**Background**

Technical colleges teach production logistics with small automated workstations. They need a two-wheel-drive mobile manipulator: a driven base with a six-axis arm that fetches parts from one station and sets them down at the next. Students will program it, load it and service it. We build teaching workstations, about 50 of these a year.

**Goals**

- Handle 3 kg including the tool, centred up to 50 mm beyond the tool flange.
- Reach at least 600 mm from the shoulder axis to the flange, and at least 70% of its own deck with a 100 mm gripper pointing down.
- Repeat a position within 0.1 mm.
- Drive forward at 0.8 m/s or more with the arm drawn in.
- Work a four-hour lab session on one charge.
- Carry trays of up to 10 kg on a deck no higher than 450 mm.
- Offer four potential-free contacts for students' own devices on the deck.
- Let students reach batteries and electronics without removing the arm.

**Constraints**

- Indoors, dry. The arm works only while the base stands on a level floor.
- Pass an 850 mm clear doorway, 10 mm thresholds and 3° ramps. No longer than 1.1 m, no heavier than 125 kg.
- 48 V on board.
- Tool flange to ISO 9409-1-31.5-4-M5; tools plug into a six-pole M8 socket at 24 V, 2 A.
- People walk nearby. The base must stop before it hurts anyone, also when it backs up. The arm may move only while the station's fence reports clear over its safety radio, or while an enabling switch is held.
- Mid-priced: cost matters, but after safety and reach.
- We are a sheet-metal and machine shop with a foundry nearby. The volume pays for no moulds or dies, and our tumbler takes only small pieces.

# The design

**Standing firm with the arm stretched out**

I start with what can tip. The arm must reach over either end of the base with 3 kg, so its foot belongs between the ground contacts. One layout puts the driven axle in the middle, with castors at both ends. On a 10 mm threshold the castors can then lift the drive wheels, and I would have to suspend them. I put castors at one end only: two of 75 mm, 292 mm behind the axle, with the arm 205 mm behind it. The air tyres are the only suspension.

With the arm stretched rearward and the castors swivelled forward, the load alone pulls 3 × 9.81 × 0.74 m = 22 Nm about the castors. Two 8 kg batteries stand between axle and castors as ballast. I estimate that about 80 Nm remains against tipping either way, still to be tested. A 10 kg tray at the deck's front edge takes 10 × 9.81 × 0.37 = 36 Nm of that. That leaves 44 Nm, so an arm that took 50 Nm to accelerate could tip the base. Nothing tells the controller where a tray stands, so it keeps the arm's acceleration under 30 Nm for every move. About 14 Nm then remain, and the tipping test has to show whether that is enough. The arm's spring brakes keep no such limit when the power fails, so that stop has to be worked out first.

The price is hard braking. If power fails, the spring brakes pitch the base forward. Two rigid rollers 190 mm ahead of the axle and 16 mm off the floor catch it after at most atan(16/190) = 4.8°. They can't sit lower: with the tyres sagged about 11 mm remains, and a 3° ramp rises 190 × tan 3° = 10 mm at the rollers.

The doorway sets the track. At 690 mm between the middles of 80 mm tyres the base is 770 mm wide. For 140 kg, which covers the permitted base, load and tray, a 3° ramp needs 72 N, 1.5 m/s² needs 210 N and rolling about 27 N. That is 309 N, or 18 Nm a wheel at 115 mm radius. A 400 W servo through a 32:1 planetary gearbox gives 36 Nm rated. At 500°/s the wheel runs 8.73 × 0.115 = 1.0 m/s.

I don't hang the wheel on the gearbox. A 20 mm C45 axle runs in two 6204 bearings in a milled aluminium housing. Half of 140 kg at 59 mm beyond the outer bearing makes 40 Nm, and 40,000 / 785 mm³ = 51 MPa. C45 bears about 250 MPa in rotating bending, which leaves a factor of nearly five for notches and jolts.

**Touching people gently**

Foam bumpers alone would have to absorb a 1 m/s stop, which at 2 m/s² takes 250 mm. A laser scanner under the brow therefore looks 0.8 m ahead at full speed, and its field shortens as the base slows. Below 0.2 m/s the bumpers take over. Braking takes 0.2² / (2 × 2) = 10 mm, and I allow 20 mm with reaction time. On the centreline, a standing leg meets the front bumper 60 mm and the rear one 35 mm before it meets the deck's edge. Reversing, turning and docking stay at 0.2 m/s.

When the stop button is pressed, a safety relay has the controller brake, and 0.6 s later drops the drives' torque and both main contactors. It enables the arm only while the wheels are disabled and either the fence signal or the enabling switch is present.

**Six joints with cables through them**

The links are 255 mm from shoulder to elbow, 280 mm to the wrist and 175 mm to the flange, so the reach is 710 mm. With estimated link masses, the shoulder holds 9.81 × (5.7 × 0.13 + 3.2 × 0.30 + 3.0 × 0.43 + 2.2 × 0.62 + 3 × 0.76) = 65 Nm. The elbow holds about 29 Nm, and the wrist bend about 8 Nm.

Strain wave reducers carry these in little space, without backlash of their own and with a crossed roller bearing built in. Rated torques after the gearing are 87 Nm at the shoulder, 44 Nm at the elbow and 12 Nm at the bend. The waist has 51 Nm and carries no weight on a level floor. The forearm roll has 21 Nm against the same 8 Nm with the wrist bent square. The flange has 3.5 Nm.

Links side by side would be simpler to cast, but a 120 mm offset would twist the shoulder with 17 kg × 9.81 × 0.12 = 20 Nm all the time. I use forks. The reducer sits in one cheek and a ball bearing on a hollow trunnion in the other. Reducers and belts lie on the far side and cables on the near one.

The cables decide where the motors go. The waist motor stands off centre and drives through 44:22 spur gears, so a tube with a 24 mm bore can run up the axis. The gears' 0.1 mm of play becomes 0.1 / 33 / 50 × 743 = 0.045 mm at the flange. The roll joint is built the same way with 40:18 gears. Elbow and bend use belts; the shoulder and flange motors drive directly.

The harness is held on each side of every joint it passes. At the waist it has about 400 mm to twist in, so ±160° slants its outer leads by only 12 × 2.79 / 400 = 0.084, or 5°.

**What fifty a year allows**

The upper arm cut from solid would start as a block of 373 × 135 × 164 mm, or 22 kg, for a link that weighs under 6 kg with its drive. Die casting needs a die. So pedestal, shoulder, upper arm, elbow, forearm and wrist are sand cast in A356-T6 with 1° of draft and 2 mm of stock on the seats, then milled. Shaped covers are printed in nylon powder and painted.

The base is a 4 mm steel floor plate with welded 30 × 30 × 2 tube. Four posts carry a 12 mm arm plate. The shoulder's 217 Nm peak, acting toward one corner, puts 217 × √(2.5² + 2.04²) = 700 N on a post, about 3.3 MPa. The waist's 127 Nm peak bends it more: 127 / (4 × 0.158) = 201 N over 261 mm gives at most about 41 MPa. S235 yields at 235 MPa, so strength doesn't govern.

The shell is one 1.5 mm steel blank with four folds. It won't fit the tumbler, so its blank is brushed by hand before folding. That labour is the cost of having no seams at the rear.

**Power, and getting in again**

Two 24 V, 30 Ah lithium iron phosphate packs in series give 1,440 Wh. Over four hours that is 360 W on average. The 24 V consumers take up to 206 W, which leaves about 150 W for the motors and all losses.

The deck is 5 mm aluminium, split ahead of the axle. A plain rear plate would be trapped by the arm's foot. I slot it, so that it slides out rearward round the foot and uncovers batteries and switchgear. The front part lifts off over the eight drives, and carries the relay board with its four contacts.

Along its front edge stand four stops, folded from 3 mm aluminium. Without them a power failure at speed could send a tray off the deck onto someone's feet. From 1 m/s a tray can climb at most 1² / (2 × 9.81) = 51 mm, as friction outweighs the 4.8° slope, so the stops are 60 mm high. A 10 kg tray brings 5 J, and a stop that yields at about 58 Nm gives way by 5 / 58 = 0.09, or 5°. The sides and the rear have no stops, because the base turns and reverses at only 0.2 m/s.

Assembly runs from the floor up: welded frame, wheel units, wired shelf, drives, batteries, arm plate, shell and bumpers. The waist is joined upside down on the bench, and the arm follows link by link. The harness, covers, decks and tray stops close it.

**Against the brief**

The longer sensing edge is still missing from the model below, and must be in before it is released.

- Payload: joint torques are sufficient by calculation; tipping is to be tested.
- Reach: met, 710 mm.
- Deck coverage: estimated at about 71%, too near the 70% to count as met. It has to be worked out over the whole deck, collisions included, and tested. The elbow folds only to 130° and the waist turns only 160° either way, so a ring round the foot and a patch at each end of the deck stay out of reach.
- Repeatability: to be tested.
- Speed: met, 1.0 m/s.
- Four hours: to be tested on a real lab programme.
- Deck: met, 400 mm high. Carrying 10 kg at the front edge holds the arm's acceleration to 30 Nm, and the tipping margin is to be tested.
- Contacts: met, four.
- Access with the arm in place: met, though the computer sits under the arm plate and is reached only after a battery has been lifted out.
- Doorway and length: met without the longer edge, 770 mm and 957 mm; with it, both are to be checked.
- Thresholds and ramps: to be tested. The rollers keep about 1 mm, which depends on tyre pressure, so a lowest pressure has to be set. From rest, a castor climbs 10 mm only with √(37.5² − 27.5²) / 27.5 = 0.93 of its load as push. Whether the tyres grip enough for that must still be calculated.
- Mass: budgeted at 100 kg; a piece-by-piece sum comes nearer 113 kg of the 125 kg allowed, and the longer edge adds to it. To be weighed.
- 48 V, tool flange and tool socket: met, with two 24 V packs in series, four M5 on a 31.5 mm circle, and six poles at 24 V, 2 A.
- Safety: missed when backing up or turning. The rear edge senses over 518 mm of the 770 mm width and the sides have no sensor, so nothing detects a person behind a rear corner or tyre, or beside the base. The sensing edge must run on round the rear corners, the sides and the tyres; its thickness has to be worked out for turning, and the doorway leaves only 40 mm a side. The rest is to be tested.
- Cost: not costed; quotes for servos, reducers and scanner are needed before release.

Some weak spots stay open. The tyres stand 40 mm outside the front bumper each side, so only the scanner covers them until the longer edge is on. A power failure at speed drops the base onto its rollers, and I have yet to work out whether it stops there with a full tray in front. A tray that then slides into its stops may bend them, and loose parts can still fly out of it, so I must ask the buyer for trays with lids. Thick places in the castings may hold small voids, so I want the first ones cut open.

design.py (build123d, millimetres) builds the pieces and their assembly, and ends with product, the parts list, where each made piece names the folder of its shop programs. Its other words: bodies: what moves as one, the first standing still; joins: how the copies of a body hold; joints: a tree, each at 0 in the pose drawn; couples: gears, screws, belts and cables; rolls: how it runs on the floor; cables: drawn only; order: each copy with the way it comes from, and how far; show: about six seconds of the product at work; along: threaded on before the wire is fixed; yearly: how many are made in a year; spec: the ratings, loads, sizes and flows of such a product; drives: what moves each axis; tools: tool points with their payload. Part 1 of 6:

FILE: design.py
"""Two-wheel-drive mobile manipulator: a 48 V differential-drive base with a six-axis arm for 3 kg."""

import math
from functools import cache
from typing import NamedTuple

from build123d import *


# ---------------------------------------------------------------- body (origin on the floor under the wheel axle)
body_half, body_rear, body_front = 350, 450, -325
facet_angle, facet_run = 30, 120
skirt_z, deck_z, deck_t = 80, 400, 5
shell_t, shell_bend_r, plate_t = 1.5, 6, 4
front_x, brow_z, brow_rise, brow_r = -180, 325, 20, 12
wall_bend_r = 14
edge_break, sheet_break = 0.3, 0.2  # on the cut edges of plates and of folded sheet that a hand meets
arch_r = 140
fan_xs, fan_z, fan_square, fan_t = (-76, 236), 295, 71.5, 25
grille_d, grille_rows, grille_pitch, grille_slot, grille_bar_x, grille_bar = 73, 13, 5.5, 3.5, 11, 3
panel_z, stop_u, reset_u, switch_u, gauge_u, gauge_z = 324, 47, 120, 190, 124, 359
stop_hole, reset_hole, switch_hole, gauge_hole = 22.3, 19.2, (28, 28), (42, 7)
far_controls = {"selector": (50, 22), "release": (100, 19), "charge": (145, 24), "service": (190, 24)}  # place along the far facet and thread
antenna_thread, antenna_z, antenna_u, antenna_y, panel_play = 19, 265, 60, 120, 0.2
pendant_u, pendant_thread = 190, 24  # on the far facet, level with the antenna
rim_w, rim_t, rim_bar_x = 24, 5, -31
tab_w, tab_inset, tab_xs, tab_rear_y = 24, 13, (-160, 200), 40
deck_half, deck_rear, deck_front, deck_corners, deck_corner_r = 360, 492, -370, (358, -212), 80
seam_x, seam_gap = -43, 1
strip_x, strip_w, strip_t, strip_len, strip_screw_x, strip_pitch = -48, 16, 4, 668, -50, 300
tray_stop_size, tray_stop_foot, tray_stop_inset, tray_stop_turns = (160, 60), 25, 9, (148.5, 169.5, 190.5, 211.5)  # a tray that slides at 1 m/s can climb 51
tray_stop_holes = ((-16, -50), (-16, 0), (-16, 50))
board_x, board_plate, board_size, board_holes, board_gap, board_t = -152, (105, 200), (80, 180), (70, 170), 5, 1.6
board_cable_at = (-202, 22)
rear_bumper_z, rear_bumper_x, rear_bumper_end, rear_bumper_tip, rear_bumper_leave = 101, 517, (448, 254), (436, 266), 205
pad_t, rear_edge_t = 25, 10
rear_carrier_w = 20  # the foam behind the rear safety edge gives 45 before the edge meets steel
bracket_t, bracket_w, bracket_y, bracket_in, bracket_out, bracket_screws = 3, 100, 98, 385, 472, (398, 428)
bumper_x, bumper_nose_half, bumper_half, bumper_angle, bumper_r = -430, 110, 345, 35, 20  # its nose leads the deck's by 60
bumper_z, bumper_band, bumper_step, bumper_top_r, hood_z = 90, 28, 2, 8, 188
hood_x, hood_nose_half, hood_r = -335, 90, 20
tongue_y, tongue_w, tongue_x, tongue_root, tongue_screws = 247, 50, -110, -150, (-160, -125)
scanner_x, scanner_size, scanner_square = -262, (106, 102), 70
edge_cable_d, rear_cable_z, hood_cable_at = 12, 92.5, (-66, 150)
scanner_ports, front_edge_port = ((-10, 150), (10, 150), (0, 170)), (-200, 150)  # y and z in the front wall
roller_x, roller_y = -190, 200  # under the hood

# ---------------------------------------------------------------- frame and wheel drives
tube, tube_wall, tube_r = 30, 2, 4
rail_xs, rail_halves, post_y, cap_t = (65, 310), (285, 205), 100, 8
arm_plate_t, arm_plate_edge, arm_plate_waist, arm_opening, arm_opening_x = 12, 18, (40, 102), (124, 92), -30
harness_d, anchor_len, anchor_drop, anchor_screws, tie_zs, tie_size = 24, 50, 125, (40, 52), (270, 290), (4.8, 1.2)
plug_x, plug_y, plug_z, plug_thread, plug_len, plug_back = 89, 27, 228, 36, 45, 18
plug_bracket_w, plug_bracket_drop, plug_bracket_flange, plug_bracket_screws = 104, 182, 26, (101, 25)
wheel_notch_half, wheel_notch_y, guard_y, well_gap, well_lift = 125, 301, 290, 1.5, 5
castor_x, castor_y, castor_opening = 292, 255, (100, 84)
tyre_d, tyre_w, tyre_y, wheel_rim_d, spoke_turn = 230, 80, 345, 136, 133
motor_y, housing_y, housing_len, housing_w, housing_h, housing_lip = 150, 228, 70, 90, 61, 5
housing_bolt_x, housing_bolt_ys, housing_dowel_y, gearbox_holes = 35, (255, 285), 270, (76, 40)
housing_bore, housing_thread, housing_pin_depth, gearbox_thread = 40, 16, 14, 12
axle_d, axle_collar_d, axle_stub_d, axle_thread, axle_in, axle_out = 20, 26, 16, 16, 195, 385
hub_y, hub_len, spacer_d = 318, 44, 27
wheel_key, stub_key = (6, 32, 339), (5, 28, 212)  # width, length, middle
battery_at, battery_size, battery_ear, battery_screws, battery_window = (157, 202), (145, 130, 245), (18, 3), (110, 150), (110, 100)
shelf_x, shelf_half, shelf_t, shelf_clip, shelf_tongue, shelf_screw_ys = (50, 410), 285, 4, (60, 104), (236, 75), (45, 130)
drive_x, drive_ys, drive_size, drive_screws = -108, (37, 75, 113, 151), (108, 34, 76), 120
computer_at, computer_size, computer_screws = (187, 0), (170, 130, 55), (186, 100)
controller_at, converter_at, box_size, box_screws = (290, -205), (290, 205), (80, 110, 40), (76, 122)
backup_at, receiver_at, backup_size, backup_screws = (-104, 218), (-104, -218), (80, 70, 50), (76, 82)
rail_x, rail_len, rail_screw_y = 372, 400, 170

# ---------------------------------------------------------------- arm: axes and pose
arm_x, j2_height, j2_offset, upper_len, fore_len, wrist_len = 205, 315, 33, 255, 280, 175
j2_pose, j3_pose, j4_pose, j5_pose = 27, 84, -40, -4
j3_back, j3_fold = -80, 130  # the elbow's range from straight
stock, draft, cast_wall, core_print, lead = 2, 1, 5, 15, 0.5  # machining stock, draft in degrees, wall, length of a core's print, lead-in chamfer
mark_d, mark_depth, mark_angles = 2, 1, {"J1": 67.5, "J2": 0, "J3": 70, "J4": -90, "J5": 90, "J6": -90}  # zero marks, on the far side
bundle_d, anchor_t, small_tie_size = 14, 2, (2.5, 1)  # the sleeved harness beyond the upper arm, and the sheet that it is tied to

# pedestal (origin on the deck, on J1)
foot_d, foot_t, foot_counterbore, foot_pcd, foot_bolts, foot_dowels = 198, 12, 6, 179, (22.5, 112.5, -112.5, -22.5), (67.5, -67.5)
pedestal_d, pedestal_h, pedestal_wall = 163, 142, 6
ridge_count, ridge_foot, ridge_top, ridge_half = 8, 15.5, 4, 8  # heights of the ridges at foot and rim, and half their width in degrees
box_x, box_w, box_h, box_r = -144, 100, 116, 5
lid_at, lid_size, lid_t, lid_window, lid_holes = (-111, 58), (54, 88), 2, (36, 62), (42, 76)
j1_wall_z, j1_gear_z, j1_gear_w, j1_case_z, j1_case_floor = 97, 79, 12, 66, 8
j1_opening, j1_pin_depth, j1_motor_thread = 50, 10, 12
j1_module, j1_teeth, j1_pinion_teeth = 1.5, 44, 22
j1_case_d, j1_case_half, j1_chamber_d, j1_case_pcd, j1_case_bolts = 116, 32, 88, 102, (0, 60, 120, -120, -60)
j1_case_dowels, j1_gear_pcd, j1_gear_bore, j1_tube_d, j1_tube_bore = (90, -90), 33.5, 28, 27, 24
j1_stop_r, j1_stop_angle, j1_lug_r, j1_lug_w, j1_lug_z = 63, 45, 67, 20, 140.5  # a screw's head under the shoulder meets the lug at 165 degrees either way

# shoulder (origin on J2; x as the body's, y up, z toward the cable side)
turntable_d, turntable_t, turntable_gap = 159, 7, 1
column_len, column_half, column_top, column_r = 114, 59, -49, 6
head_d, head_half = 128, 61.5
cap_y, cap_size, cap_r, cap_t3, cap_window, cap_holes = -114, 76, 22, 2.5, 54, 50
plate_y, plate_size, plate_foil = -111, (80, 50), 0.6
j2_wall, j2_motor_face, j2_bearing, j2_pilot = 14, 98, (90, 115, 13), 93
j2_counterbore, j2_motor_thread, j2_ribbon_pitch, j2_tie_zs = (7.5, 4.5), 8.2, 4.6, (18, 38)

# upper arm (origin on J2; x toward J3, y toward the belly)
cheek_ds, cheek_out, j2_gap, j3_gap, cheek_web, tray_rim = (129, 107), 82, 64, 43, 6, 7
back_line, belly_line = ((48, -41), (120, -40), (210, -23)), ((40, 46), (84, 71), (200, 71), (250, 50))
back_start, slot_start, back_wall, fold_angle, fold_gap = 56, 103, 7, 30, 1.5
feed_rib = (16, 5)  # width and height of the rib inside the back wall, through which a riser feeds the lower cheek
gate_at, gate_pad = (148, -38), (6.5, 30)  # a small milled flat on the motor box, in the slot, where the runner is cut off
scoop_d, scoop_xs = 115, (73.5, 130)  # room in both cheeks for the folded elbow's neck, measured along it
j2_seat_z, j3_seat_z, j3_wall = 71, 52.5, 7
j3_motor_at, j3_box, j3_window, j3_plate_z, j3_plate_t = (139.5, 2.3), 57, 47, 71, 4  # the cast window leaves the motor 3.3 all round
j3_plate_ears, j3_ear_w, j3_plate_play, j3_ear_thread = ((31, 10), (-33, -15), (-33, 15)), 14, 2, 8
j3_pulleys, j3_belt_z, j3_belt_w, j3_stub_d, j3_bearing = (32, 24), 83, 10, 10, (55, 72, 9)
cover_inset, cover_h, cover_r, cover_wall, cover_seat, cover_thread, cover_boss = 4.5, 18, 9, 2.5, 10, 8, 16
cover_screws, waist_screws = ((72, -27), (88, 56.5), (212, 50)), {1: (187, -16), -1: (193, 0)}  # on the drive side the fourth stands inside the belt
harness_y, clip_xs, clip_boss = 26, (96, 200), 14  # the harness's way along the cable cheek
harness_loop, harness_loop_end = (4, -38), 54  # the far corner of the slack loop over the J2 motor, and where it joins that way
j3_plug_x, j3_plug_tie_xs = 150, (143, 157)

# elbow (origin on J3; x along the forearm, -y toward the hump)
elbow_d, elbow_half, elbow_face, hump_top, hump_x, elbow_under, elbow_front_wall = 107, 40.5, 76, -76, 8, 41, 10
neck_d, neck_len, neck_floor, spigot_d, spigot_len, j4_chamber_d = 110, 12, 8, 86, 4, 81
ring_len, ring_nose_d, ring_wall = 13, 100, (98, 108)
ring_pcd, ring_screws, ring_thread, ring_pin_depth, neck_counterbore = 98, 7, 8, 7, (7.5, 4.5)  # the bolted flange between neck and red ring
neck_screws, neck_dowels, neck_spot_face = ((-42.5, 26.5), (-42.5, -26.5), (26, 20), (26, -20)), ((4, 32), (4, -32)), (9.5, 68)
ring_counterbore, pinion_way, j4_motor_thread = 3.5, 22, 6.5
j4_stop_r, j4_stop_x, j4_lug_rs, j4_lug_half, j4_lug_xs = 44.5, 99, (42.5, 52), 11, (111, 121)  # a pin in the red ring meets the forearm's lug at 165 degrees either way
elbow_opening, elbow_opening_y, elbow_notch = (70, 44), -17, (27.5, 24)
elbow_cap_t, elbow_cap_seam, elbow_cap_gap, elbow_back_ys, elbow_bar_r = 3, ((-16, 50), (32, -75)), 0.5, (-66, 33), 43  # the flush cap over the elbow's open back
elbow_cap_angle, elbow_cap_x, elbow_cap_z, elbow_bar_t = 118, 22, 20, 8  # its screws, under the barrel and on the hump
elbow_bundle_y, elbow_tie_x, elbow_tie_z, elbow_anchor_foot, elbow_anchor_screws = 1, 22, 18, (26, 18), ((20, -4.5), (20, 4.5))
j4_module, j4_teeth, j4_pinion_teeth, j4_gear_x, j4_gear_w, j4_tube_d, j4_tube_bore = 1, 40, 18, 87, 8, 18, 15

# forearm (origin on J3, as the elbow's before J4 turns)
root_start, root_end, root_taper_end, root_taper_d, skirt_bore, skirt_depth = 102, 126, 163, 90, 102, 8
fore_rows = ((140, 46, 47, 2.0), (165, 46, 48.5, 2.2), (200, 45, 49, 2.5), (235, 44, 48.5, 2.6), (262, 39, 46, 2.7))  # x, half height, half width, fullness
fore_wall, fore_bulkhead = 4.5, 10
fork_d, fork_half, fork_gap, fork_recess_d, fork_recess_z = 95, 51, 24, 82, 36
belt_house_half, belt_house_len, belt_pocket_half, belt_floor_z, belt_boss_z, belt_thread = 27, 128, 22, 43, 35, 8.5
j5_seat_z, j5_wall, j5_motor_back, j5_window, j5_plate_t = 30, 6, 82.5, (45, 42), 4
j5_plate_size, j5_plate_screws, j5_cover_screws = (64, 41), ((26.5, 0), (-26.5, 12), (-26.5, -12)), (45.5, 118.5)
j5_pulleys, j5_belt_z, j5_belt_w, j5_bearing = (30, 24), 51.5, 6, (40, 52, 7)
fork_cap_d, fork_cap_h, fork_cap_r, fork_cap_pcd, fork_screw_z = 89, 9, 7, 62, 56
hatch_x, hatch_y, hatch_size, hatch_t, hatch_holes, hatch_pad_y = 179.5, 41, (57, 50), 3, (49, 24), 32  # under the forearm
hatch_recess, hatch_ledge_y, hatch_ledge_z = (40, 43), 37, -12
fore_tie_x, fore_anchor_xs, fore_anchor_screws = 150.5, (147, 163, 175, 183), ((168, -16.5), (178, -16.5))
j5_motor_room, lead_way, lead_way_at = 4, (28, 12), (2, 38)  # ahead of the J5 motor, and the cored way of the J6 leads
j5_plug_x, j5_tie_x, j5_anchor_angle = -21, -11.5, 23  # from J5
tool_socket_x, tool_socket_thread = 192, (8, 0.5)  # in the hatch

# wrist (origin on J5; x toward the tool)
hub_half, wrist_neck_half, barrel_d, barrel_start, barrel_end, wrist_wall = 21.5, 26.5, 71, 49.5, 164, 4.5
hub_pad_d, hub_pad_h = 92, 0.5
j6_plate_t, j6_ledge, j6_opening, j6_opening_r, j6_seal = 6, 10, 46, 8.5, (45, 62, 7)  # the opening is milled
wrist_clip_y, wrist_clip_lift = 31, 5
flange_d, flange_t, flange_gap, tool_screw_grip = 78, 6, 1, 4
tool_thread, tool_thread_spare = 8, 1.6  # the tool's threads are blind and flat-bottomed, so that the O-ring's face stays whole
j6_hub_sunk = 2  # the wave generator's hub ends so far under the ring's face, clear of the tool flange's pilot
tool_rim_d, tool_recess_d, tool_recess, tool_pcd, tool_pin, tool_pin_depth = 40, 20, 6, 31.5, 5, 7  # ISO 9409-1-31.5-4-M5


# ---------------------------------------------------------------- catalogue sizes of bought units
class Reducer(NamedTuple):
    """Strain wave unit with a crossed roller bearing: the flange carries the flexspline, the ring is the circular spline."""

    size: int
    flange_d: float
    flange_t: float
    flange_pcd: float
    ring_d: float
    ring_t: float
    ring_pcd: float
    screw: int
    flange_screws: int
    ring_screws: int
    boss_d: float
    shaft_d: float
    bore: float
    o_ring: float


class Servo(NamedTuple):
    watts: int
    torque: float
    frame: float
    corner_d: float
    flange_t: float
    pilot_d: float
    pcd: float
    screw: int
    shaft_d: float
    shaft_len: float
    key: float
    stator: float
    brake: float
    encoder: float
    rpm: int = 3000


class Castor(NamedTuple):
    d: float
    width: float
    height: float
    trail: float
    head_d: float
    plate: tuple
    holes: tuple


class Clip(NamedTuple):
    d: float
    width: float
    t: float
    reach: float
    screw: int


class InLine(NamedTuple):
    """A mated pair of in-line connectors; a power pair and a signal pair lie side by side at that pitch."""

    d: float
    length: float
    pitch: float


arm_clip, wrist_clip = Clip(16, 12, 2, 17, 4), Clip(9, 8, 1, 9.5, 3)
j3_plug, j5_plug = InLine(16, 44, 18), InLine(9, 26, 9.5)
castor75 = Castor(75, 28, 100, 32, 48, (90, 70), (70, 54))
roller50 = Castor(50, 25, 60, 0, 0, (70, 60), (56, 46))
size25 = Reducer(25, 110, 20, 102, 85, 17, 77, 4, 12, 16, 60, 38, 29, 64)
size20 = Reducer(20, 90, 17, 84, 70, 17, 62, 3, 12, 16, 50, 30, 21, 50)
size17 = Reducer(17, 80, 17, 74, 60, 15, 54, 3, 12, 16, 44, 25, 19, 45)
size14 = Reducer(14, 70, 14, 64, 54, 14, 44, 3, 8, 8, 36, 20, 14, 33)
size11 = Reducer(11, 62, 13, 56, 45, 12, 37, 3, 4, 4, 30, 16, 0, 27)
servo400 = Servo(400, 1.27, 60, 76, 7, 50, 70, 5, 14, 30, 5, 68, 31, 20)
servo200 = Servo(200, 0.48, 40, 54, 5, 30, 46, 4, 8, 20, 3, 70, 27, 18, 4000)
servo100 = Servo(100, 0.32, 40, 54, 5, 30, 46, 4, 8, 20, 3, 50, 27, 18)
servo50 = Servo(50, 0.16, 40, 54, 5, 30, 46, 4, 8, 14, 3, 37, 27, 18)
boss_h, hole_start, ring_thread_z, belt_pitch, belt_t = 3, 22.5, 4.5, 3, 1.3
axle_bearing = (20, 47, 14)
diamond_head, diamond_land, diamond_shank = (5.99, 12), 1, (4, 6)  # DIN 6321 form C, 6 g6 x 12: diameter and length

PITCH = {3: 0.5, 4: 0.7, 5: 0.8, 6: 1, 8: 1.25, 16: 2}
CLEAR = {3: 3.4, 4: 4.5, 5: 5.5, 6: 6.6, 8: 9}
HEAD = {3: 5.5, 4: 7, 5: 8.5, 6: 10, 8: 13}
KEY_DEPTH = {3: 1.4, 5: 2.3, 6: 2.8}
CLINCH_M6_HOLE = 8.7
rivet_nut_d, rivet_nut_head, rivet_nut_len = 7, 1, 10
k6, g6, bearing_float = 0.01, 0.03, 0.2  # a journal that grips is so much over size, one that slides so much under; what backs an axle bearing stands so far off
end_play, trunnion_play, bond_gap = 0.5, 0.3, 0.04  # of a second bearing along its axis, of a trunnion in its cheek, and of a bonded seat
tight = 0.02  # a bore that grips a bearing or a dowel is this much under size, one that they slip into this much over

# ---------------------------------------------------------------- sizes that follow
end_half = body_half - facet_run / math.tan(math.radians(facet_angle))
rear_corner, front_corner = body_rear - facet_run, body_front + facet_run
shell_top, floor_top, axle_z = deck_z - deck_t, skirt_z + plate_t, tyre_d / 2
front_wall_x = front_x + 2
castor_h, castor_holes = castor75.height, castor75.holes
roller_gap = skirt_z - plate_t - roller50.height
rail_top, arm_plate_z = floor_top + tube, shell_top - arm_plate_t
post_len = arm_plate_z - cap_t - rail_top
shelf_z = rail_top + rivet_nut_head
shelf_top = shelf_z + shelf_t
turntable_z = pedestal_h + turntable_gap
j1_seat_z = turntable_z - size25.flange_t
j1_ring_z = j1_seat_z - size25.ring_t
j1_centres = j1_module * (j1_teeth + j1_pinion_teeth) / 2
j1_shaft_z = j1_gear_z + 5
column_foot = turntable_z - j2_height
j2_ring_z = size25.ring_t - j2_seat_z
j3_ring_z = size20.ring_t - j3_seat_z
j4_centres = j4_module * (j4_teeth + j4_pinion_teeth) / 2
j4_ring_x = ring_wall[1] - 2
j4_seat_x = j4_ring_x + size17.ring_t
bulkhead_x = j4_seat_x + size17.flange_t
j5_ring_z = size14.ring_t - j5_seat_z
j5_motor_x = fore_len - j5_motor_back
j6_seat_x = barrel_end - size11.ring_t
j6_floor_x = j6_seat_x - size11.flange_t - j6_plate_t
slope = math.tan(math.radians(draft))

ALONG = Plane.YZ  # z of this plane runs along a link
FLIP = Rot(180, 0, 0)
BASE = (Align.CENTER, Align.CENTER, Align.MIN)
CUT, KEEP = Mode.SUBTRACT, Mode.INTERSECT
CENTRE = [(0, 0)]


# ================================================================ patterns and features
def polar(r, angle, at=(0, 0)):
    return (at[0] + r * math.cos(math.radians(angle)), at[1] + r * math.sin(math.radians(angle)))


def bolt_circle(d, count, start=0.0, at=(0, 0)):
    return [polar(d / 2, start + 360 * k / count, at) for k in range(count)]


def on_circle(d, angles, at=(0, 0)):
    return [polar(d / 2, a, at) for a in angles]


def corners(size, at=(0, 0)):
    return [(at[0] + i * size[0] / 2, at[1] + j * size[1] / 2) for i in (-1, 1) for j in (-1, 1)]


def both_sides(points):
    return [(x, side * y) for x, y in points for side in (-1, 1)]


def turned_by(points, angle, at=(0, 0)):
    return [polar(math.hypot(x, y), angle + math.degrees(math.atan2(y, x)), at) for x, y in points]


def places(at, z, on=Plane.XY):
    return Locations(*[on.location * Pos(x, y, z) for x, y in at])


def boss(d, z0, z1, at=CENTRE, on=Plane.XY, mode=Mode.ADD):
    with places(at, min(z0, z1), on):
        Cylinder(d / 2, abs(z1 - z0), align=BASE, mode=mode)


def bore(d, z0, z1, at=CENTRE, on=Plane.XY):
    boss(d, z0, z1, at, on, CUT)


def cone(d0, z0, d1, z1, at=CENTRE, on=Plane.XY, mode=Mode.ADD):
    (z0, d0), (z1, d1) = sorted([(z0, d0), (z1, d1)])
    with places(at, z0, on):
        Cone(d0 / 2, d1 / 2, z1 - z0, align=BASE, mode=mode)


def block(size, z0, z1, at=CENTRE, on=Plane.XY, mode=Mode.ADD):
    with places(at, min(z0, z1), on):
        Box(*size, abs(z1 - z0), align=BASE, mode=mode)


def seat(d, mouth, floor, at=CENTRE, on=Plane.XY):
    """A bore with a lead-in chamfer at its mouth."""
    bore(d, mouth, floor, at, on)
    cone(d + 2 * lead, mouth, d, mouth + math.copysign(lead, floor - mouth), at, on, CUT)


def tapped(size, mouth, end, at, on=Plane.XY):
    """A blind tapped hole, drilled three pitches deeper than its thread."""
    bore(size, mouth, end, at, on)
    bore(size - PITCH[size], end, end + math.copysign(3 * PITCH[size], end - mouth), at, on)


def countersunk(size, mouth, end, at, on=Plane.XY):
    """A clearance hole for an ISO 10642 screw whose head is flush with mouth."""
    head, inward = 2.24 * size, math.copysign(1, end - mouth)
    bore(CLEAR[size], mouth, end, at, on)
    cone(head, mouth, CLEAR[size], mouth + inward * (head - CLEAR[size]) / 2, at, on, CUT)


def break_edges(part, *levels, size=edge_break, windows=False):
    """Chamfers the outline of the faces at these heights, and with windows their openings that aren't round holes."""
    faces = [f for f in part.faces().filter_by(Plane.XY) if any(abs(f.center().Z - z) < 1e-3 for z in levels)]
    wires = [f.outer_wire() for f in faces] + [w for f in faces for w in f.inner_wires() if windows and len(w.edges()) > 1]
    chamfer([e for w in wires for e in w.edges()], size)


def prism(sketch, z0, z1, on=Plane.XY, mode=Mode.ADD):
    extrude(on.offset(z0) * sketch, z1 - z0, dir=on.z_dir, mode=mode)


def drafted(sketch, z0, z1, angle=draft, mode=Mode.ADD):
    """The sketch at z0, narrowing toward z1."""
    solid = Solid.extrude_taper(sketch.face(), (0, 0, abs(z1 - z0)), angle)
    add(Pos(0, 0, z0) * (solid if z1 > z0 else solid.mirror(Plane.XY)), mode=mode)


def lathe(profile, axis=Axis.Z, mode=Mode.ADD):
    """Revolves (diameter, place along the axis) points."""
    points = [(d / 2, 0, z) if axis == Axis.Z else (z, d / 2, 0) for d, z in profile]
    revolve(Face(Wire.make_polygon(points)), axis, mode=mode)


def rounded(size, r, at=(0, 0), angle=0):
    with BuildSketch() as s:
        with Locations(at):
            RectangleRounded(*size, r, rotation=angle)
    return s.sketch


def outline(points, r=0.0, only=None):
    """A polygon with its corners rounded: all of them, or those whose numbers are given."""
    with BuildSketch() as s:
        Polygon(*points, align=None)
        if r:
            chosen = [Vector(points[k]) for k in (only or range(len(points)))]
            fillet([v for v in s.vertices() if any((Vector(v) - p).length < 1e-4 for p in chosen)], r)
    return s.sketch


def grown(sketch, by):
    with BuildSketch() as s:
        add(sketch)
        offset(amount=by)
    return s.sketch


def strip(line, t, r):
    """Section of bent sheet: line is one face, the thickness lies to its left, r is the inside radius of the bends."""
    points = [Vector(p) for p in line]
    ways = [(b - a).normalized() for a, b in zip(points, points[1:])]
    lefts = [Vector(-w.Y, w.X) for w in ways]
    other = [p + (m + n) * (t / (1 + m.dot(n))) for p, m, n in zip(points, [lefts[0], *lefts], [*lefts, lefts[-1]])]
    with BuildSketch() as s:
        Polygon(*points, *other[::-1], align=None)
        for k in range(1, len(points) - 1):
            inside, outside = (other[k], points[k]) if ways[k - 1].cross(ways[k]).Z > 0 else (points[k], other[k])
            for corner, radius in ((inside, r), (outside, r + t)):
                fillet(s.vertices().sort_by_distance(corner)[0], radius)
    return s.sketch


def keyway(shaft_d, key, z0, z1):
    """DIN 6885 keyway in a hub, toward +x."""
    depth = KEY_DEPTH[key]
    block((shaft_d / 2 + depth, key), z0, z1, [((shaft_d / 2 + depth) / 2, 0)], mode=CUT)


def radial(z, angle=0.0):
    """The plane whose z points outward from the Z axis at that height."""
    return Plane((0, 0, z), x_dir=(0, 0, 1), z_dir=(*polar(1, angle), 0))


def mark(joint, r, z, on=Plane.XY, at=(0, 0), turn=0):
    """The place of a zero mark on a round face. The two marks of a joint stand in line when it is at zero."""
    return Plane(on.location * Pos(*at) * radial(z, mark_angles[joint] + turn).location * Pos(0, 0, r))


def zero_marks(marks):
    for plane in marks:
        bore(mark_d, -mark_depth, 1, on=plane)


# ================================================================ frame
def body_plan(inset=0.0):
    """Corners of the body's octagon, from the near front corner round by the rear."""
    side, end = inset * math.tan(math.radians(90 - facet_angle) / 2), inset * math.tan(math.radians(facet_angle) / 2)
    near = [(body_front + inset, end - end_half), (front_corner + side, inset - body_half), (rear_corner - side, inset - body_half), (body_rear - inset, end - end_half)]
    return near[1:] + [(x, -y) for x, y in near[::-1]] + near[:1]


post_points = both_sides([(x, post_y) for x in rail_xs])
tab_points = both_sides([(x, body_half - shell_t - tab_inset) for x in tab_xs] + [(body_rear - shell_t - tab_inset, tab_rear_y)])
housing_bolts = both_sides([(side * housing_bolt_x, y) for side in (-1, 1) for y in housing_bolt_ys])
housing_dowels = both_sides([(side * housing_bolt_x, housing_dowel_y) for side in (-1, 1)])
battery_points = both_sides([battery_at])
battery_bolts = [p for at in battery_points for p in corners(battery_screws, at)]
drive_points = both_sides([(drive_x, y) for y in drive_ys])
floor_holes = [(x + side * drive_screws / 2, y) for x, y in drive_points for side in (-1, 1)] + corners(backup_screws, backup_at) + corners(backup_screws, receiver_at)
bracket_points = both_sides([(x, bracket_y) for x in bracket_screws])
tongue_points = both_sides([(x, tongue_y + tongue_w / 2) for x in tongue_screws])
roller_points = both_sides([(roller_x, roller_y)])
roller_front_bolts, roller_rear_bolts = ([p for at in roller_points for p in corners(roller50.holes, at)[k : k + 2]] for k in (0, 2))
floor_nuts = bracket_points + tongue_points + roller_rear_bolts
shelf_points = both_sides(zip(rail_xs, shelf_screw_ys))
anchor_points = [(arm_x + x, 0) for x in anchor_screws]
plug_bracket_points = both_sides([plug_bracket_screws])
foot_points, foot_pins = on_circle(foot_pcd, foot_bolts, (arm_x, 0)), on_circle(foot_pcd, foot_dowels, (arm_x, 0))
round_pin_at, diamond_pin_at = foot_pins[:1], foot_pins[1:]


def make_floor_plate():
    """Carries the frame, both wheel units, the batteries and the drives."""
    inset = shell_t + 0.5
    plan = body_plan(inset)
    with BuildPart() as part:
        prism(outline([(front_wall_x + inset, plan[0][1]), *plan[1:5], (front_wall_x + inset, plan[5][1])], shell_bend_r), skirt_z, floor_top)
        for side in (-1, 1):
            prism(rounded((2 * wheel_notch_half, 120), 10, (0, side * (wheel_notch_y + 60))), skirt_z, floor_top, mode=CUT)
            prism(rounded(castor_opening, 8, (castor_x, side * castor_y)), skirt_z, floor_top, mode=CUT)
        for at in battery_points:
            prism(rounded(battery_window, 15, at), skirt_z, floor_top, mode=CUT)
        bore(CLEAR[8], skirt_z, floor_top, housing_bolts)
        bore(6 + tight, skirt_z, floor_top, housing_dowels)
        bore(CLEAR[5], skirt_z, floor_top, tab_points)
        bore(4, skirt_z, floor_top, floor_holes)
        cone(4 + 2 * edge_break, skirt_z, 4, skirt_z + edge_break, floor_holes, mode=CUT)
        bore(CLINCH_M6_HOLE, skirt_z, floor_top, floor_nuts + battery_bolts)
        break_edges(part, skirt_z, floor_top, windows=True)
    return part.part


def square_tube(length, holes=()):
    """30 x 30 x 2 tube along z, with holes for rivet nuts in its +x wall."""
    with BuildPart() as part:
        prism(rounded((tube, tube), tube_r), -length / 2, length / 2)
        prism(rounded((tube - 2 * tube_wall,) * 2, tube_r - tube_wall), -length / 2, length / 2, mode=CUT)
        for z in holes:
            bore(rivet_nut_d + 0.1, tube / 2 - tube_wall, tube / 2, on=radial(z))
    return part.part


def make_front_rail():
    return square_tube(2 * rail_halves[0], [y for x, y in shelf_points if x == rail_xs[0]])


def make_rear_rail():
    return square_tube(2 * rail_halves[1], [y for x, y in shelf_points if x == rail_xs[1]])


def make_long_rail():
    return square_tube(rail_xs[1] - rail_xs[0] - tube)


def make_post():
    return square_tube(post_len)


def make_post_cap():
    with BuildPart() as part:
        prism(rounded((tube, tube), tube_r), 0, cap_t)
        bore(8, 0, cap_t)
    return part.part


bridge_line = [(x * (castor_opening[0] / 2 + 3), z) for x, z in ((-1, floor_top), (-1, castor_h), (1, castor_h), (1, floor_top))]


def make_castor_bridge():
    with BuildPart() as part:
        prism(strip(bridge_line, plate_t, plate_t), -castor_opening[1] / 2, castor_opening[1] / 2, Plane.XZ)
        bore(CLINCH_M6_HOLE, castor_h, castor_h + plate_t, corners(castor_holes))
    return part.part


def make_bridge_end():
    """Keeps what the castor throws up out of the body."""
    x, top = bridge_line[-1][0] + plate_t / 2, castor_h + plate_t / 2
    with BuildPart() as part:
        prism(outline([(-x, floor_top), (x, floor_top), (x, top), (-x, top)], 1.5 * plate_t, (2, 3)), 0, shell_t)
    return part.part


guard_r, guard_w = arch_r + 1, body_half - 3 - guard_y


def arch(r):
    """Half round about the axle, with legs down to the floor plate."""
    with BuildSketch() as s:
        with BuildLine():
            ThreePointArc((r, axle_z), (0, axle_z + r), (-r, axle_z))
            Polyline((-r, axle_z), (-r, floor_top), (r, floor_top), (r, axle_z))
        make_face()
    return s.sketch


def make_mudguard():
    with BuildPart() as part:
        prism(arch(guard_r + shell_t), -guard_w / 2, guard_w / 2, Plane.XZ)
        prism(arch(guard_r), -guard_w / 2, guard_w / 2, Plane.XZ, CUT)
    return part.part


def make_well_wall():
    """Closes the wheel's well toward the electrics."""
    with BuildPart() as part:
        prism(arch(guard_r + shell_t), 0, shell_t)
        prism(rounded((housing_w + 2 * well_gap, 2 * (housing_h + well_lift)), 5, (0, floor_top)), 0, shell_t, mode=CUT)
    return part.part


def arm_opening_cut(z0, z1):
    prism(rounded(arm_opening, 15, (arm_x + arm_opening_x, 0)), z0, z1, mode=CUT)


def make_arm_plate():
    (x0, x1), y = (rail_xs[0] - arm_plate_edge, rail_xs[1] + arm_plate_edge), post_y + arm_plate_edge
    near = [
        (x0 + arm_plate_waist[0], -y / 3), (x0, 2 * arm_plate_edge - y), (x0, -y), (x0 + 2 * arm_plate_edge, -y), (arm_x - 70, -arm_plate_waist[1]),
        (arm_x + 60, -arm_plate_waist[1]), (x1 - 2 * arm_plate_edge, -y), (x1, -y), (x1, 2 * arm_plate_edge - y), (x1 - arm_plate_edge, -y / 3),
    ]
    with BuildPart() as part:
        prism(outline(near + [(x, -y) for x, y in near[::-1]], 10), arm_plate_z, shell_top)
        arm_opening_cut(arm_plate_z, shell_top)
        countersunk(8, shell_top, arm_plate_z, post_points)
        bore(8, arm_plate_z, shell_top, foot_points)
        bore(6 - tight, arm_plate_z, shell_top, round_pin_at)
        bore(diamond_shank[0] - tight, arm_plate_z, shell_top, diamond_pin_at)
        bore(4, arm_plate_z, shell_top, anchor_points + plug_bracket_points)
    return part.part


anchor_line = [(arm_x + harness_d / 2 + anchor_len, arm_plate_z), (arm_x + harness_d / 2, arm_plate_z), (arm_x + harness_d / 2, arm_plate_z - anchor_drop)]


def make_harness_anchor():
    """The arm's cables are tied to its foot, so that J1 twists them over 400 of their length and not at their plugs."""
    with BuildPart() as part:
        prism(strip(anchor_line, bracket_t, bracket_t), -harness_d / 2, harness_d / 2, Plane.XZ)
        bore(CLEAR[4], arm_plate_z - bracket_t, arm_plate_z, anchor_points)
    return part.part


plug_bracket_line = [(plug_x - bracket_t + plug_bracket_flange, arm_plate_z), (plug_x - bracket_t, arm_plate_z), (plug_x - bracket_t, arm_plate_z - plug_bracket_drop)]
plug_points = [(side * plug_y, plug_z) for side in (1, -1)]  # power, signals


def make_plug_bracket():
    """The arm's harness ends here in two plugs, which pass up through the deck when the arm is lifted off."""
    with BuildPart() as part:
        prism(strip(plug_bracket_line, bracket_t, bracket_t), -plug_bracket_w / 2, plug_bracket_w / 2, Plane.XZ)
        bore(CLEAR[4], arm_plate_z - bracket_t, arm_plate_z, plug_bracket_points)
        bore(plug_thread + panel_play, plug_x - bracket_t, plug_x, plug_points, ALONG)
    return part.part


def arm_connector():
    """A panel socket with its screw-locked plug."""
    with BuildPart() as part:
        boss(plug_thread, -plug_back, 0)
        boss(plug_thread + 10, 0, 3)
        boss(plug_thread + 2, 3, 7)
        boss(plug_thread + 8, 7, 23)
        cone(plug_thread + 2, 23, plug_thread - 6, plug_len)
    return part.part


def tie(loop, head_at, size=tie_size):
    width, t = size
    with BuildPart() as part:
        prism(grown(loop, t), -width / 2, width / 2)
        block((width + 1.2, width + 3.2), -width / 2 - t, width / 2 + t, [head_at])
        prism(loop, -width, width, mode=CUT)
    return part.part


def cable_tie(d, t):
    """Round a bundle and the strip, as wide as it, that lies on its +x side."""
    with BuildSketch() as loop:
        Circle(d / 2)
        Rectangle(d / 2 + t, d, align=(Align.MIN, Align.CENTER))
    return tie(loop.sketch, (d / 2 + t + 3, 0))


def plug_tie(plug, size):
    """Round two connectors and the plate under them, whose underside is at y = 0."""
    half, top = (plug.pitch + plug.d) / 2, anchor_t + plug.d
    return tie(outline([(-half, 0), (half, 0), (half, top), (-half, top)], plug.d / 2, (2, 3)), (0, top + (size[0] + 3.2) / 2), size)


def in_line_connector(plug):
    """Socket and plug, latched together"""
    d, half = plug.d, plug.length / 2
    with BuildPart() as part:
        lathe([(0, -half), (0.8 * d, -half), (d, 0.2 * d - half), (d, -0.5), (d - 2, -0.5), (d - 2, 0.5), (d, 0.5), (d, half - 0.2 * d), (0.8 * d, half), (0, half)], Axis.X)
    return part.part


def p_clip(c):
    """Rubber-lined; its foot lies on z = 0 and the leads run along x."""
    r = c.d / 2 + c.t
    with BuildPart() as part:
        boss(2 * r, -c.width / 2, c.width / 2, [(0, r)], ALONG)
        block((c.width, c.reach + c.width / 2 + 2), 0, c.t, [(0, 1 - c.reach / 2 - c.width / 4)])
        bore(c.d, -c.width / 2, c.width / 2, [(0, r)], ALONG)
        bore(CLEAR[c.screw], 0, c.t, [(0, -c.reach)])
    return part.part


# ================================================================ shell and deck
def facet_plane(side):
    """A rear corner facet seen from outside: the origin is at the side wall's corner, on the floor."""
    normal = (math.cos(math.radians(facet_angle)), side * math.sin(math.radians(facet_angle)), 0)
    return Plane((rear_corner, side * body_half, 0), x_dir=(-normal[1], normal[0], 0), z_dir=normal)


PANEL, FAR_PANEL = facet_plane(-1), facet_plane(1)
fan_screws = [p for x in fan_xs for p in corners((fan_square, fan_square), (x, fan_z))]
rim_line = body_half - shell_t - rim_w / 2
front_deck_screws = both_sides([(seam_x - 21, rim_line), polar(76, 90 + facet_angle, (front_corner + 8, -rim_line))]) + [(body_front + shell_t + rim_w / 2, 0)]
rear_deck_screws = both_sides([(rim_bar_x, 170), (seam_x + 21, rim_line), (150, rim_line), (rear_corner - 20, rim_line), (body_rear - shell_t - rim_w / 2, end_half - 20)])
strip_screws = [(strip_screw_x, k * strip_pitch) for k in (-1, 0, 1)]
deck_front_rise = deck_corners[1] - deck_front
deck_front_r = (deck_half**2 + deck_front_rise**2) / (2 * deck_front_rise)
deck_front_at, tray_stop_r = (deck_front + deck_front_r, 0), deck_front_r - tray_stop_inset
tray_stop_screws = [p for turn in tray_stop_turns for p in turned_by([(tray_stop_r + x, y) for x, y in tray_stop_holes], turn, deck_front_at)]
board_points = corners(board_holes) + corners((board_holes[0], 0))[::2]
board_screws = [(board_x + x, y) for x, y in board_points]


@cache
def grille():
    with BuildSketch() as s:
        with GridLocations(0, grille_pitch, 1, grille_rows):
            Rectangle(grille_d, grille_slot)
        Circle(grille_d / 2, mode=KEEP)
        with Locations((-grille_bar_x, 0), (grille_bar_x, 0)):
            Rectangle(grille_bar, grille_d, mode=CUT)
    return Sketch([f for f in s.faces() if f.area > 12])


def side_openings():
    """All that is cut from a side wall, as seen from the near side."""
    with BuildSketch() as s:
        add(outline([(front_x, 0), (front_x, brow_z - brow_rise), (front_corner, brow_z), (front_corner, deck_z), (body_front, deck_z), (body_front, 0)], brow_r, (1, 2)))
        with Locations((0, axle_z - 50)):
            SlotCenterToCenter(100, 2 * arch_r, rotation=90)
        with Locations(*[(x, fan_z) for x in fan_xs]):
            add(grille())
        with Locations(*fan_screws):
            Circle(CLEAR[4] / 2)
    return s.sketch


def panel_openings():
    with BuildSketch() as s:
        for u, d in ((stop_u, stop_hole), (reset_u, reset_hole)):
            with Locations((u, panel_z)):
                Circle(d / 2)
        for at, size in (((switch_u, panel_z), switch_hole), ((gauge_u, gauge_z), gauge_hole)):
            with Locations(at):
                Rectangle(*size)
    return s.sketch


def brushed(sheet, below):
    """A folded sheet with its outline broken on both sides up to that height, and its grilles outside. It is too large to tumble, so its blank is brushed."""
    with BuildPart() as part:
        add(sheet)
        skins = [f for f in part.faces() if all(abs(e.length - shell_t) > 1e-3 for e in f.edges())]
        rims = [e for f in skins for e in f.outer_wire().edges()]
        grilles = [e for f in skins if abs(f.center().Y) > body_half - shell_t / 2 for w in f.inner_wires() if len(w.edges()) > 1 for e in w.edges()]
        chamfer([e for e in rims if rims.count(e) == 1 and e.center().Z < below] + grilles, sheet_break)
    return part.part


def shell_form():
    """Both side walls, the rear facets and the rear face, folded from one blank."""
    with BuildPart() as part:
        prism(strip(body_plan()[:6], shell_t, shell_bend_r), skirt_z, shell_top)
        prism(side_openings(), -body_half, body_half, Plane.XZ, CUT)
        prism(panel_openings(), -shell_t, 0, PANEL, CUT)
        for u, thread in far_controls.values():
            bore(thread + panel_play, -shell_t, 0, [(-u, panel_z)], FAR_PANEL)
        bore(antenna_thread + panel_play, -shell_t, 0, [(-antenna_u, antenna_z)], FAR_PANEL)
        bore(pendant_thread + panel_play, -shell_t, 0, [(-pendant_u, antenna_z)], FAR_PANEL)
        bore(edge_cable_d, body_rear - shell_t, body_rear, [(0, rear_cable_z)], Plane.YZ)
    return part.part


def make_shell():
    return brushed(shell_form(), shell_top - rim_t)


def brow_line():
    plan = [Vector(p) for p in body_plan()]
    clear = shell_t * math.tan(math.radians(90 - facet_angle)) / 2
    return [plan[5] + (plan[6] - plan[5]).normalized() * clear * 2, plan[6], plan[7], plan[0] + (plan[7] - plan[0]).normalized() * clear * 2]


soffit_z = brow_z + 3


def brow_form():
    with BuildPart() as part:
        prism(strip(brow_line(), shell_t, shell_bend_r), soffit_z, shell_top)
    return part.part


def make_brow():
    return brushed(brow_form(), shell_top - rim_t)


front_wall_line = [(body_front + shell_t, soffit_z), (front_wall_x, soffit_z), (front_wall_x, skirt_z)]
front_cable_points = [*scanner_ports, front_edge_port]


def front_wall_form():
    """The wall behind the front bumper, folded forward to close the brow from below."""
    with BuildPart() as part:
        prism(strip(front_wall_line, shell_t, wall_bend_r), -body_half, body_half, Plane.XZ)
        prism(outline(body_plan(shell_t), shell_bend_r, (6, 7)), 0, deck_z, mode=KEEP)
        bore(edge_cable_d, front_wall_x, front_wall_x + shell_t, front_cable_points, Plane.YZ)
        bore(antenna_thread + panel_play, front_wall_x, front_wall_x + shell_t, [(side * antenna_y, antenna_z) for side in (-1, 1)], Plane.YZ)
    return part.part


def make_front_wall():
    """Only its foot is free; its other edges lie in welds."""
    return brushed(front_wall_form(), floor_top)


def make_top_rim():
    """Stiffens the shell's edge and takes the deck's screws."""
    with BuildPart() as part:
        with BuildSketch(Plane.XY.offset(shell_top - rim_t)):
            add(outline(body_plan(shell_t), shell_bend_r))
            add(outline(body_plan(shell_t + rim_w), shell_bend_r), mode=CUT)
            with Locations((rim_bar_x, 0)):
                Rectangle(rim_w, 2 * rim_line)
            with Locations(*front_deck_screws, *rear_deck_screws):
                Circle(5 / 2, mode=CUT)
        extrude(amount=rim_t)
    return part.part


def make_foot_tab():
    with BuildPart() as part:
        prism(outline([(-tab_w / 2, -tab_inset), (tab_w / 2, -tab_inset), (tab_w / 2, 10), (-tab_w / 2, 10)], 4, (2, 3)), 0, rim_t)
        bore(5, 0, rim_t)
    return part.part


def deck_plate(side):
    """The deck's outline behind (1) or ahead of (-1) the seam."""
    rear, front = deck_corners
    with BuildSketch() as s:
        with BuildLine():
            ThreePointArc((rear, -deck_half), (deck_rear, 0), (rear, deck_half))
            Line((rear, deck_half), (front, deck_half))
            ThreePointArc((front, deck_half), (deck_front, 0), (front, -deck_half))
            Line((front, -deck_half), (rear, -deck_half))
        make_face()
        fillet(s.vertices(), deck_corner_r)
        with Locations((seam_x + side * (seam_gap / 2 + 300), 0)):
            Rectangle(600, 800, mode=KEEP)
    return s.sketch


def arm_bay(width):
    """From the seam to the far side of the arm's foot."""
    with BuildSketch() as s:
        SlotCenterPoint((0, 0), (arm_x, 0), width)
    return s.sketch


def make_rear_deck():
    """Slides off to the rear with the arm in place, and opens the batteries and the switchgear."""
    with BuildPart() as part:
        prism(deck_plate(1), shell_top, deck_z)
        prism(arm_bay(foot_d + 2 * seam_gap), shell_top, deck_z, mode=CUT)
        countersunk(5, deck_z, shell_top, rear_deck_screws)
        break_edges(part, shell_top, deck_z)
    return part.part


def make_arm_pad():
    """Lies flush in the rear deck's slot, clamped under the arm's foot."""
    with BuildPart() as part:
        prism(deck_plate(1), shell_top, deck_z)
        prism(arm_bay(foot_d), shell_top, deck_z, mode=KEEP)
        arm_opening_cut(shell_top, deck_z)
        bore(CLEAR[8], shell_top, deck_z, foot_points)
        bore(CLEAR[6], shell_top, deck_z, foot_pins)
        break_edges(part, deck_z)
    return part.part


def make_front_deck():
    """Comes off for the drives and the arm's plugs."""
    with BuildPart() as part:
        prism(deck_plate(-1), shell_top, deck_z)
        countersunk(5, deck_z, shell_top, front_deck_screws)
        bore(3, shell_top, deck_z, strip_screws + board_screws)
        bore(4, shell_top, deck_z, tray_stop_screws)
        bore(edge_cable_d, shell_top, deck_z, [board_cable_at])
        break_edges(part, shell_top, deck_z)
    return part.part


def make_seam_strip():
    with BuildPart() as part:
        block((strip_w, strip_len), deck_z, deck_z + strip_t, [(strip_x, 0)])
        countersunk(3, deck_z + strip_t, deck_z, strip_screws)
    return part.part


def make_tray_stop():
    """One of four that keep a tray from sliding off the front. The outer face of its upright is at x = 0."""
    (length, height), foot = tray_stop_size, tray_stop_foot
    with BuildPart() as part:
        prism(strip([(-foot, 0), (0, 0), (0, height)], bracket_t, bracket_t), -length / 2, length / 2, Plane.XZ)
        prism(outline([(-length / 2, 0), (length / 2, 0), (length / 2, height), (-length / 2, height)], 10, (2, 3)), -foot, 0, ALONG, KEEP)
        countersunk(4, bracket_t, 0, tray_stop_holes)
    return part.part


def make_board_plate():
    with BuildPart() as part:
        prism(rounded(board_plate, 3, (board_x, 0)), deck_z, deck_z + plate_t)
        bore(CLEAR[3], deck_z, deck_z + plate_t, board_screws)
        bore(edge_cable_d + 6, deck_z, deck_z + plate_t, [board_cable_at])
    return part.part


def make_relay_board():
    """Four potential-free changeover contacts for what the user puts on the deck."""
    with BuildPart() as part:
        block(board_size, 0, board_t)
        bore(3.2, 0, board_t, board_points)
    return part.part


# ================================================================ bumpers
def rear_bumper_plan():
    """The crescent behind the body, which follows the rear face and leaves the facets at its horns."""
    (ex, ey), (tx, ty), (cx, cy) = rear_bumper_end, rear_bumper_tip, body_plan(-2)[3]
    leave = (cx - (rear_bumper_leave - cy) * math.tan(math.radians(facet_angle)), rear_bumper_leave)
    with BuildSketch() as s:
        with BuildLine():
            ThreePointArc((ex, -ey), (rear_bumper_x, 0), (ex, ey))
            Polyline((ex, ey), (tx, ty), leave, (cx, cy), (cx, -cy), (leave[0], -leave[1]), (tx, -ty), (ex, -ey))
        make_face()
    return s.sketch

def make_rear_carrier():
    """A narrow ledge under the pad's inner side."""
    with BuildPart() as part:
        prism(rear_bumper_plan(), rear_bumper_z, rear_bumper_z + plate_t)
        prism(outline(body_plan(-2 - rear_carrier_w), rear_carrier_w), rear_bumper_z, rear_bumper_z + plate_t, mode=KEEP)
        block((2 * rear_bumper_x, 2 * rear_bumper_leave), rear_bumper_z, rear_bumper_z + plate_t, mode=KEEP)
        break_edges(part, rear_bumper_z)
    return part.part


def make_rear_pad():
    with BuildPart() as part:
        prism(rear_bumper_plan(), rear_bumper_z + plate_t, rear_bumper_z + plate_t + pad_t)
    return part.part


bracket_line = [
    (bracket_in, skirt_z - bracket_t), (body_rear + 2 + 2 * bracket_t, skirt_z - bracket_t), (body_rear + 2 + 2 * bracket_t, rear_bumper_z - bracket_t),
    (bracket_out, rear_bumper_z - bracket_t),
]


def make_bumper_bracket():
    with BuildPart() as part:
        prism(strip(bracket_line, bracket_t, bracket_t), -bracket_w / 2, bracket_w / 2, Plane.XZ)
        bore(CLEAR[6], skirt_z - bracket_t, skirt_z, [(x, 0) for x in bracket_screws])
    return part.part


def rear_safety_edge():
    ey, rise = rear_bumper_end[1], rear_bumper_x - rear_bumper_end[0]
    r = (ey**2 + rise**2) / (2 * rise)
    half = math.degrees(math.asin(ey / r))
    section = outline([(r, rear_bumper_z), (r + rear_edge_t, rear_bumper_z), (r + rear_edge_t, rear_bumper_z + plate_t + pad_t), (r, rear_bumper_z + plate_t + pad_t)], 4, (1, 2))
    with BuildPart() as part:
        revolve(Pos(rear_bumper_x - r, 0, 0) * Rot(0, 0, -half) * (Plane.XZ * section), Axis((rear_bumper_x - r, 0, 0), (0, 0, 1)), 2 * half)
    return part.part


hood_back, bumper_sweep = front_x - 1, math.tan(math.radians(bumper_angle))
hood_half = hood_nose_half + (hood_back - hood_x) / bumper_sweep
hood_line = [(hood_back, hood_half), (hood_x, hood_nose_half), (hood_x, -hood_nose_half), (hood_back, -hood_half)]
screw_tip_points = [(x, y) for x, y in floor_holes if x < (tongue_x if abs(y) > tongue_y else tongue_root)]
scanner_screws = corners((scanner_square, scanner_square), (scanner_x, 0))


def make_front_carrier():
    """Bears on the front wall's edge and on the floor plate over its whole width, and takes the anti-tip rollers under that edge."""
    tongue = [(tongue_root, tongue_y), (tongue_x, tongue_y), (tongue_x, tongue_y + tongue_w), (hood_back + 6, tongue_y + tongue_w), (hood_back, hood_half)]
    with BuildPart() as part:
        prism(outline([*tongue, *hood_line[1:3], *[(x, -y) for x, y in tongue[::-1]]], hood_r + shell_t, (5, 6)), skirt_z - plate_t, skirt_z)
        bore(CLEAR[6], skirt_z - plate_t, skirt_z, tongue_points + roller_rear_bolts)
        bore(CLINCH_M6_HOLE, skirt_z - plate_t, skirt_z, roller_front_bolts)
        bore(CLEAR[4], skirt_z - plate_t, skirt_z, scanner_screws)
        seat(CLEAR[6], skirt_z - plate_t, skirt_z, screw_tip_points)  # room for the screws' tips
        break_edges(part, skirt_z - plate_t, skirt_z)
    return part.part


def make_hood_wall():
    """Backs the front bumper."""
    with BuildPart() as part:
        prism(strip(hood_line, shell_t, hood_r), skirt_z, hood_z - bracket_t)
        bore(edge_cable_d, hood_x, hood_x + shell_t, [hood_cable_at], Plane.YZ)
    return part.part


def hood_plan():
    return outline(hood_line, hood_r + shell_t, (1, 2))


def make_hood_top():
    with BuildPart() as part:
        prism(hood_plan(), hood_z - bracket_t, hood_z)
        prism(rounded((scanner_size[0] + 4, scanner_size[1] + 4), 14, (scanner_x, 0)), hood_z - bracket_t, hood_z, mode=CUT)
    return part.part


def bumper_plan(inset=0.0):
    x, half = bumper_x + inset, bumper_half - inset
    nose = bumper_nose_half - inset * math.tan(math.radians(90 - bumper_angle) / 2)
    far = [(hood_back, half), (x + (half - nose) * bumper_sweep, half), (x, nose)]
    return outline(far + [(x, -y) for x, y in far[::-1]], bumper_r - inset, (1, 2, 3, 4))


def front_safety_edge():
    """A skinned foam bumper as wide as the body, with its switch strip in the band at its foot."""
    with BuildPart() as part:
        prism(bumper_plan(bumper_step), bumper_z, hood_z)
        fillet([e for e in part.edges().group_by(Axis.Z)[-1] if e.center().X < hood_back - 1], bumper_top_r)
        prism(bumper_plan(), bumper_z, bumper_z + bumper_band)
        prism(hood_plan(), bumper_z, hood_z, mode=CUT)
        bore(edge_cable_d + 8, hood_x - 3, hood_x, [hood_cable_at], Plane.YZ)
    return part.part


# ================================================================ wheel units (z runs outward along the axle from the body's middle, y is up)
housing_end = housing_y + housing_len
bearing_ys = (housing_y + boss_h, housing_end - housing_lip - axle_bearing[2])
hub_end = hub_y + hub_len
HOUSING_FOOT = Plane((0, floor_top - axle_z, 0), x_dir=(1, 0, 0), z_dir=(0, -1, 0))


housing_feet = [(side * housing_bolt_x, y) for side in (-1, 1) for y in housing_bolt_ys]
housing_pins = [(side * housing_bolt_x, housing_dowel_y) for side in (-1, 1)]


def housing_outline():
    half, low = housing_w / 2, floor_top - axle_z
    return outline([(-half, low), (half, low), (half, low + housing_h), (-half, low + housing_h)], 5, (2, 3))


def make_axle_housing():
    """Holds both axle bearings in one bore, and the gearbox by its spigot."""
    with BuildPart() as part:
        prism(housing_outline(), housing_y, housing_end)
        seat(axle_bearing[1] - tight, housing_y, housing_end - housing_lip)
        bore(housing_bore, housing_y, housing_end)
        tapped(5, housing_y, housing_y + gearbox_thread, corners(gearbox_holes))
        tapped(8, 0, -housing_thread, housing_feet, HOUSING_FOOT)
        bore(6 - tight, 0, -housing_pin_depth, housing_pins, HOUSING_FOOT)
    return part.part


def axle_profile():
    collar, thread = (bearing_ys[0] + axle_bearing[2], bearing_ys[1]), hub_end - 2
    journal, slip, root = axle_d + k6, axle_d - 0.04, axle_thread - 3
    return [
        (0, axle_in), (axle_stub_d - 0.04 - 2 * lead, axle_in), (axle_stub_d - 0.04, axle_in + lead), (axle_stub_d - 0.04, bearing_ys[0]),
        (axle_d - 2 * lead, bearing_ys[0]), (journal, bearing_ys[0] + lead), (journal, collar[0]), (axle_collar_d, collar[0]),
        (axle_collar_d, collar[1]), (journal, collar[1]), (journal, collar[1] + axle_bearing[2]), (slip, collar[1] + axle_bearing[2] + 1), (slip, thread - lead), (slip - 2 * lead, thread),
        (root, thread), (root, thread + 4), (axle_thread, thread + 4), (axle_thread, axle_out - 1.2), (axle_thread - 2.4, axle_out), (0, axle_out),
    ]  # fmt: skip
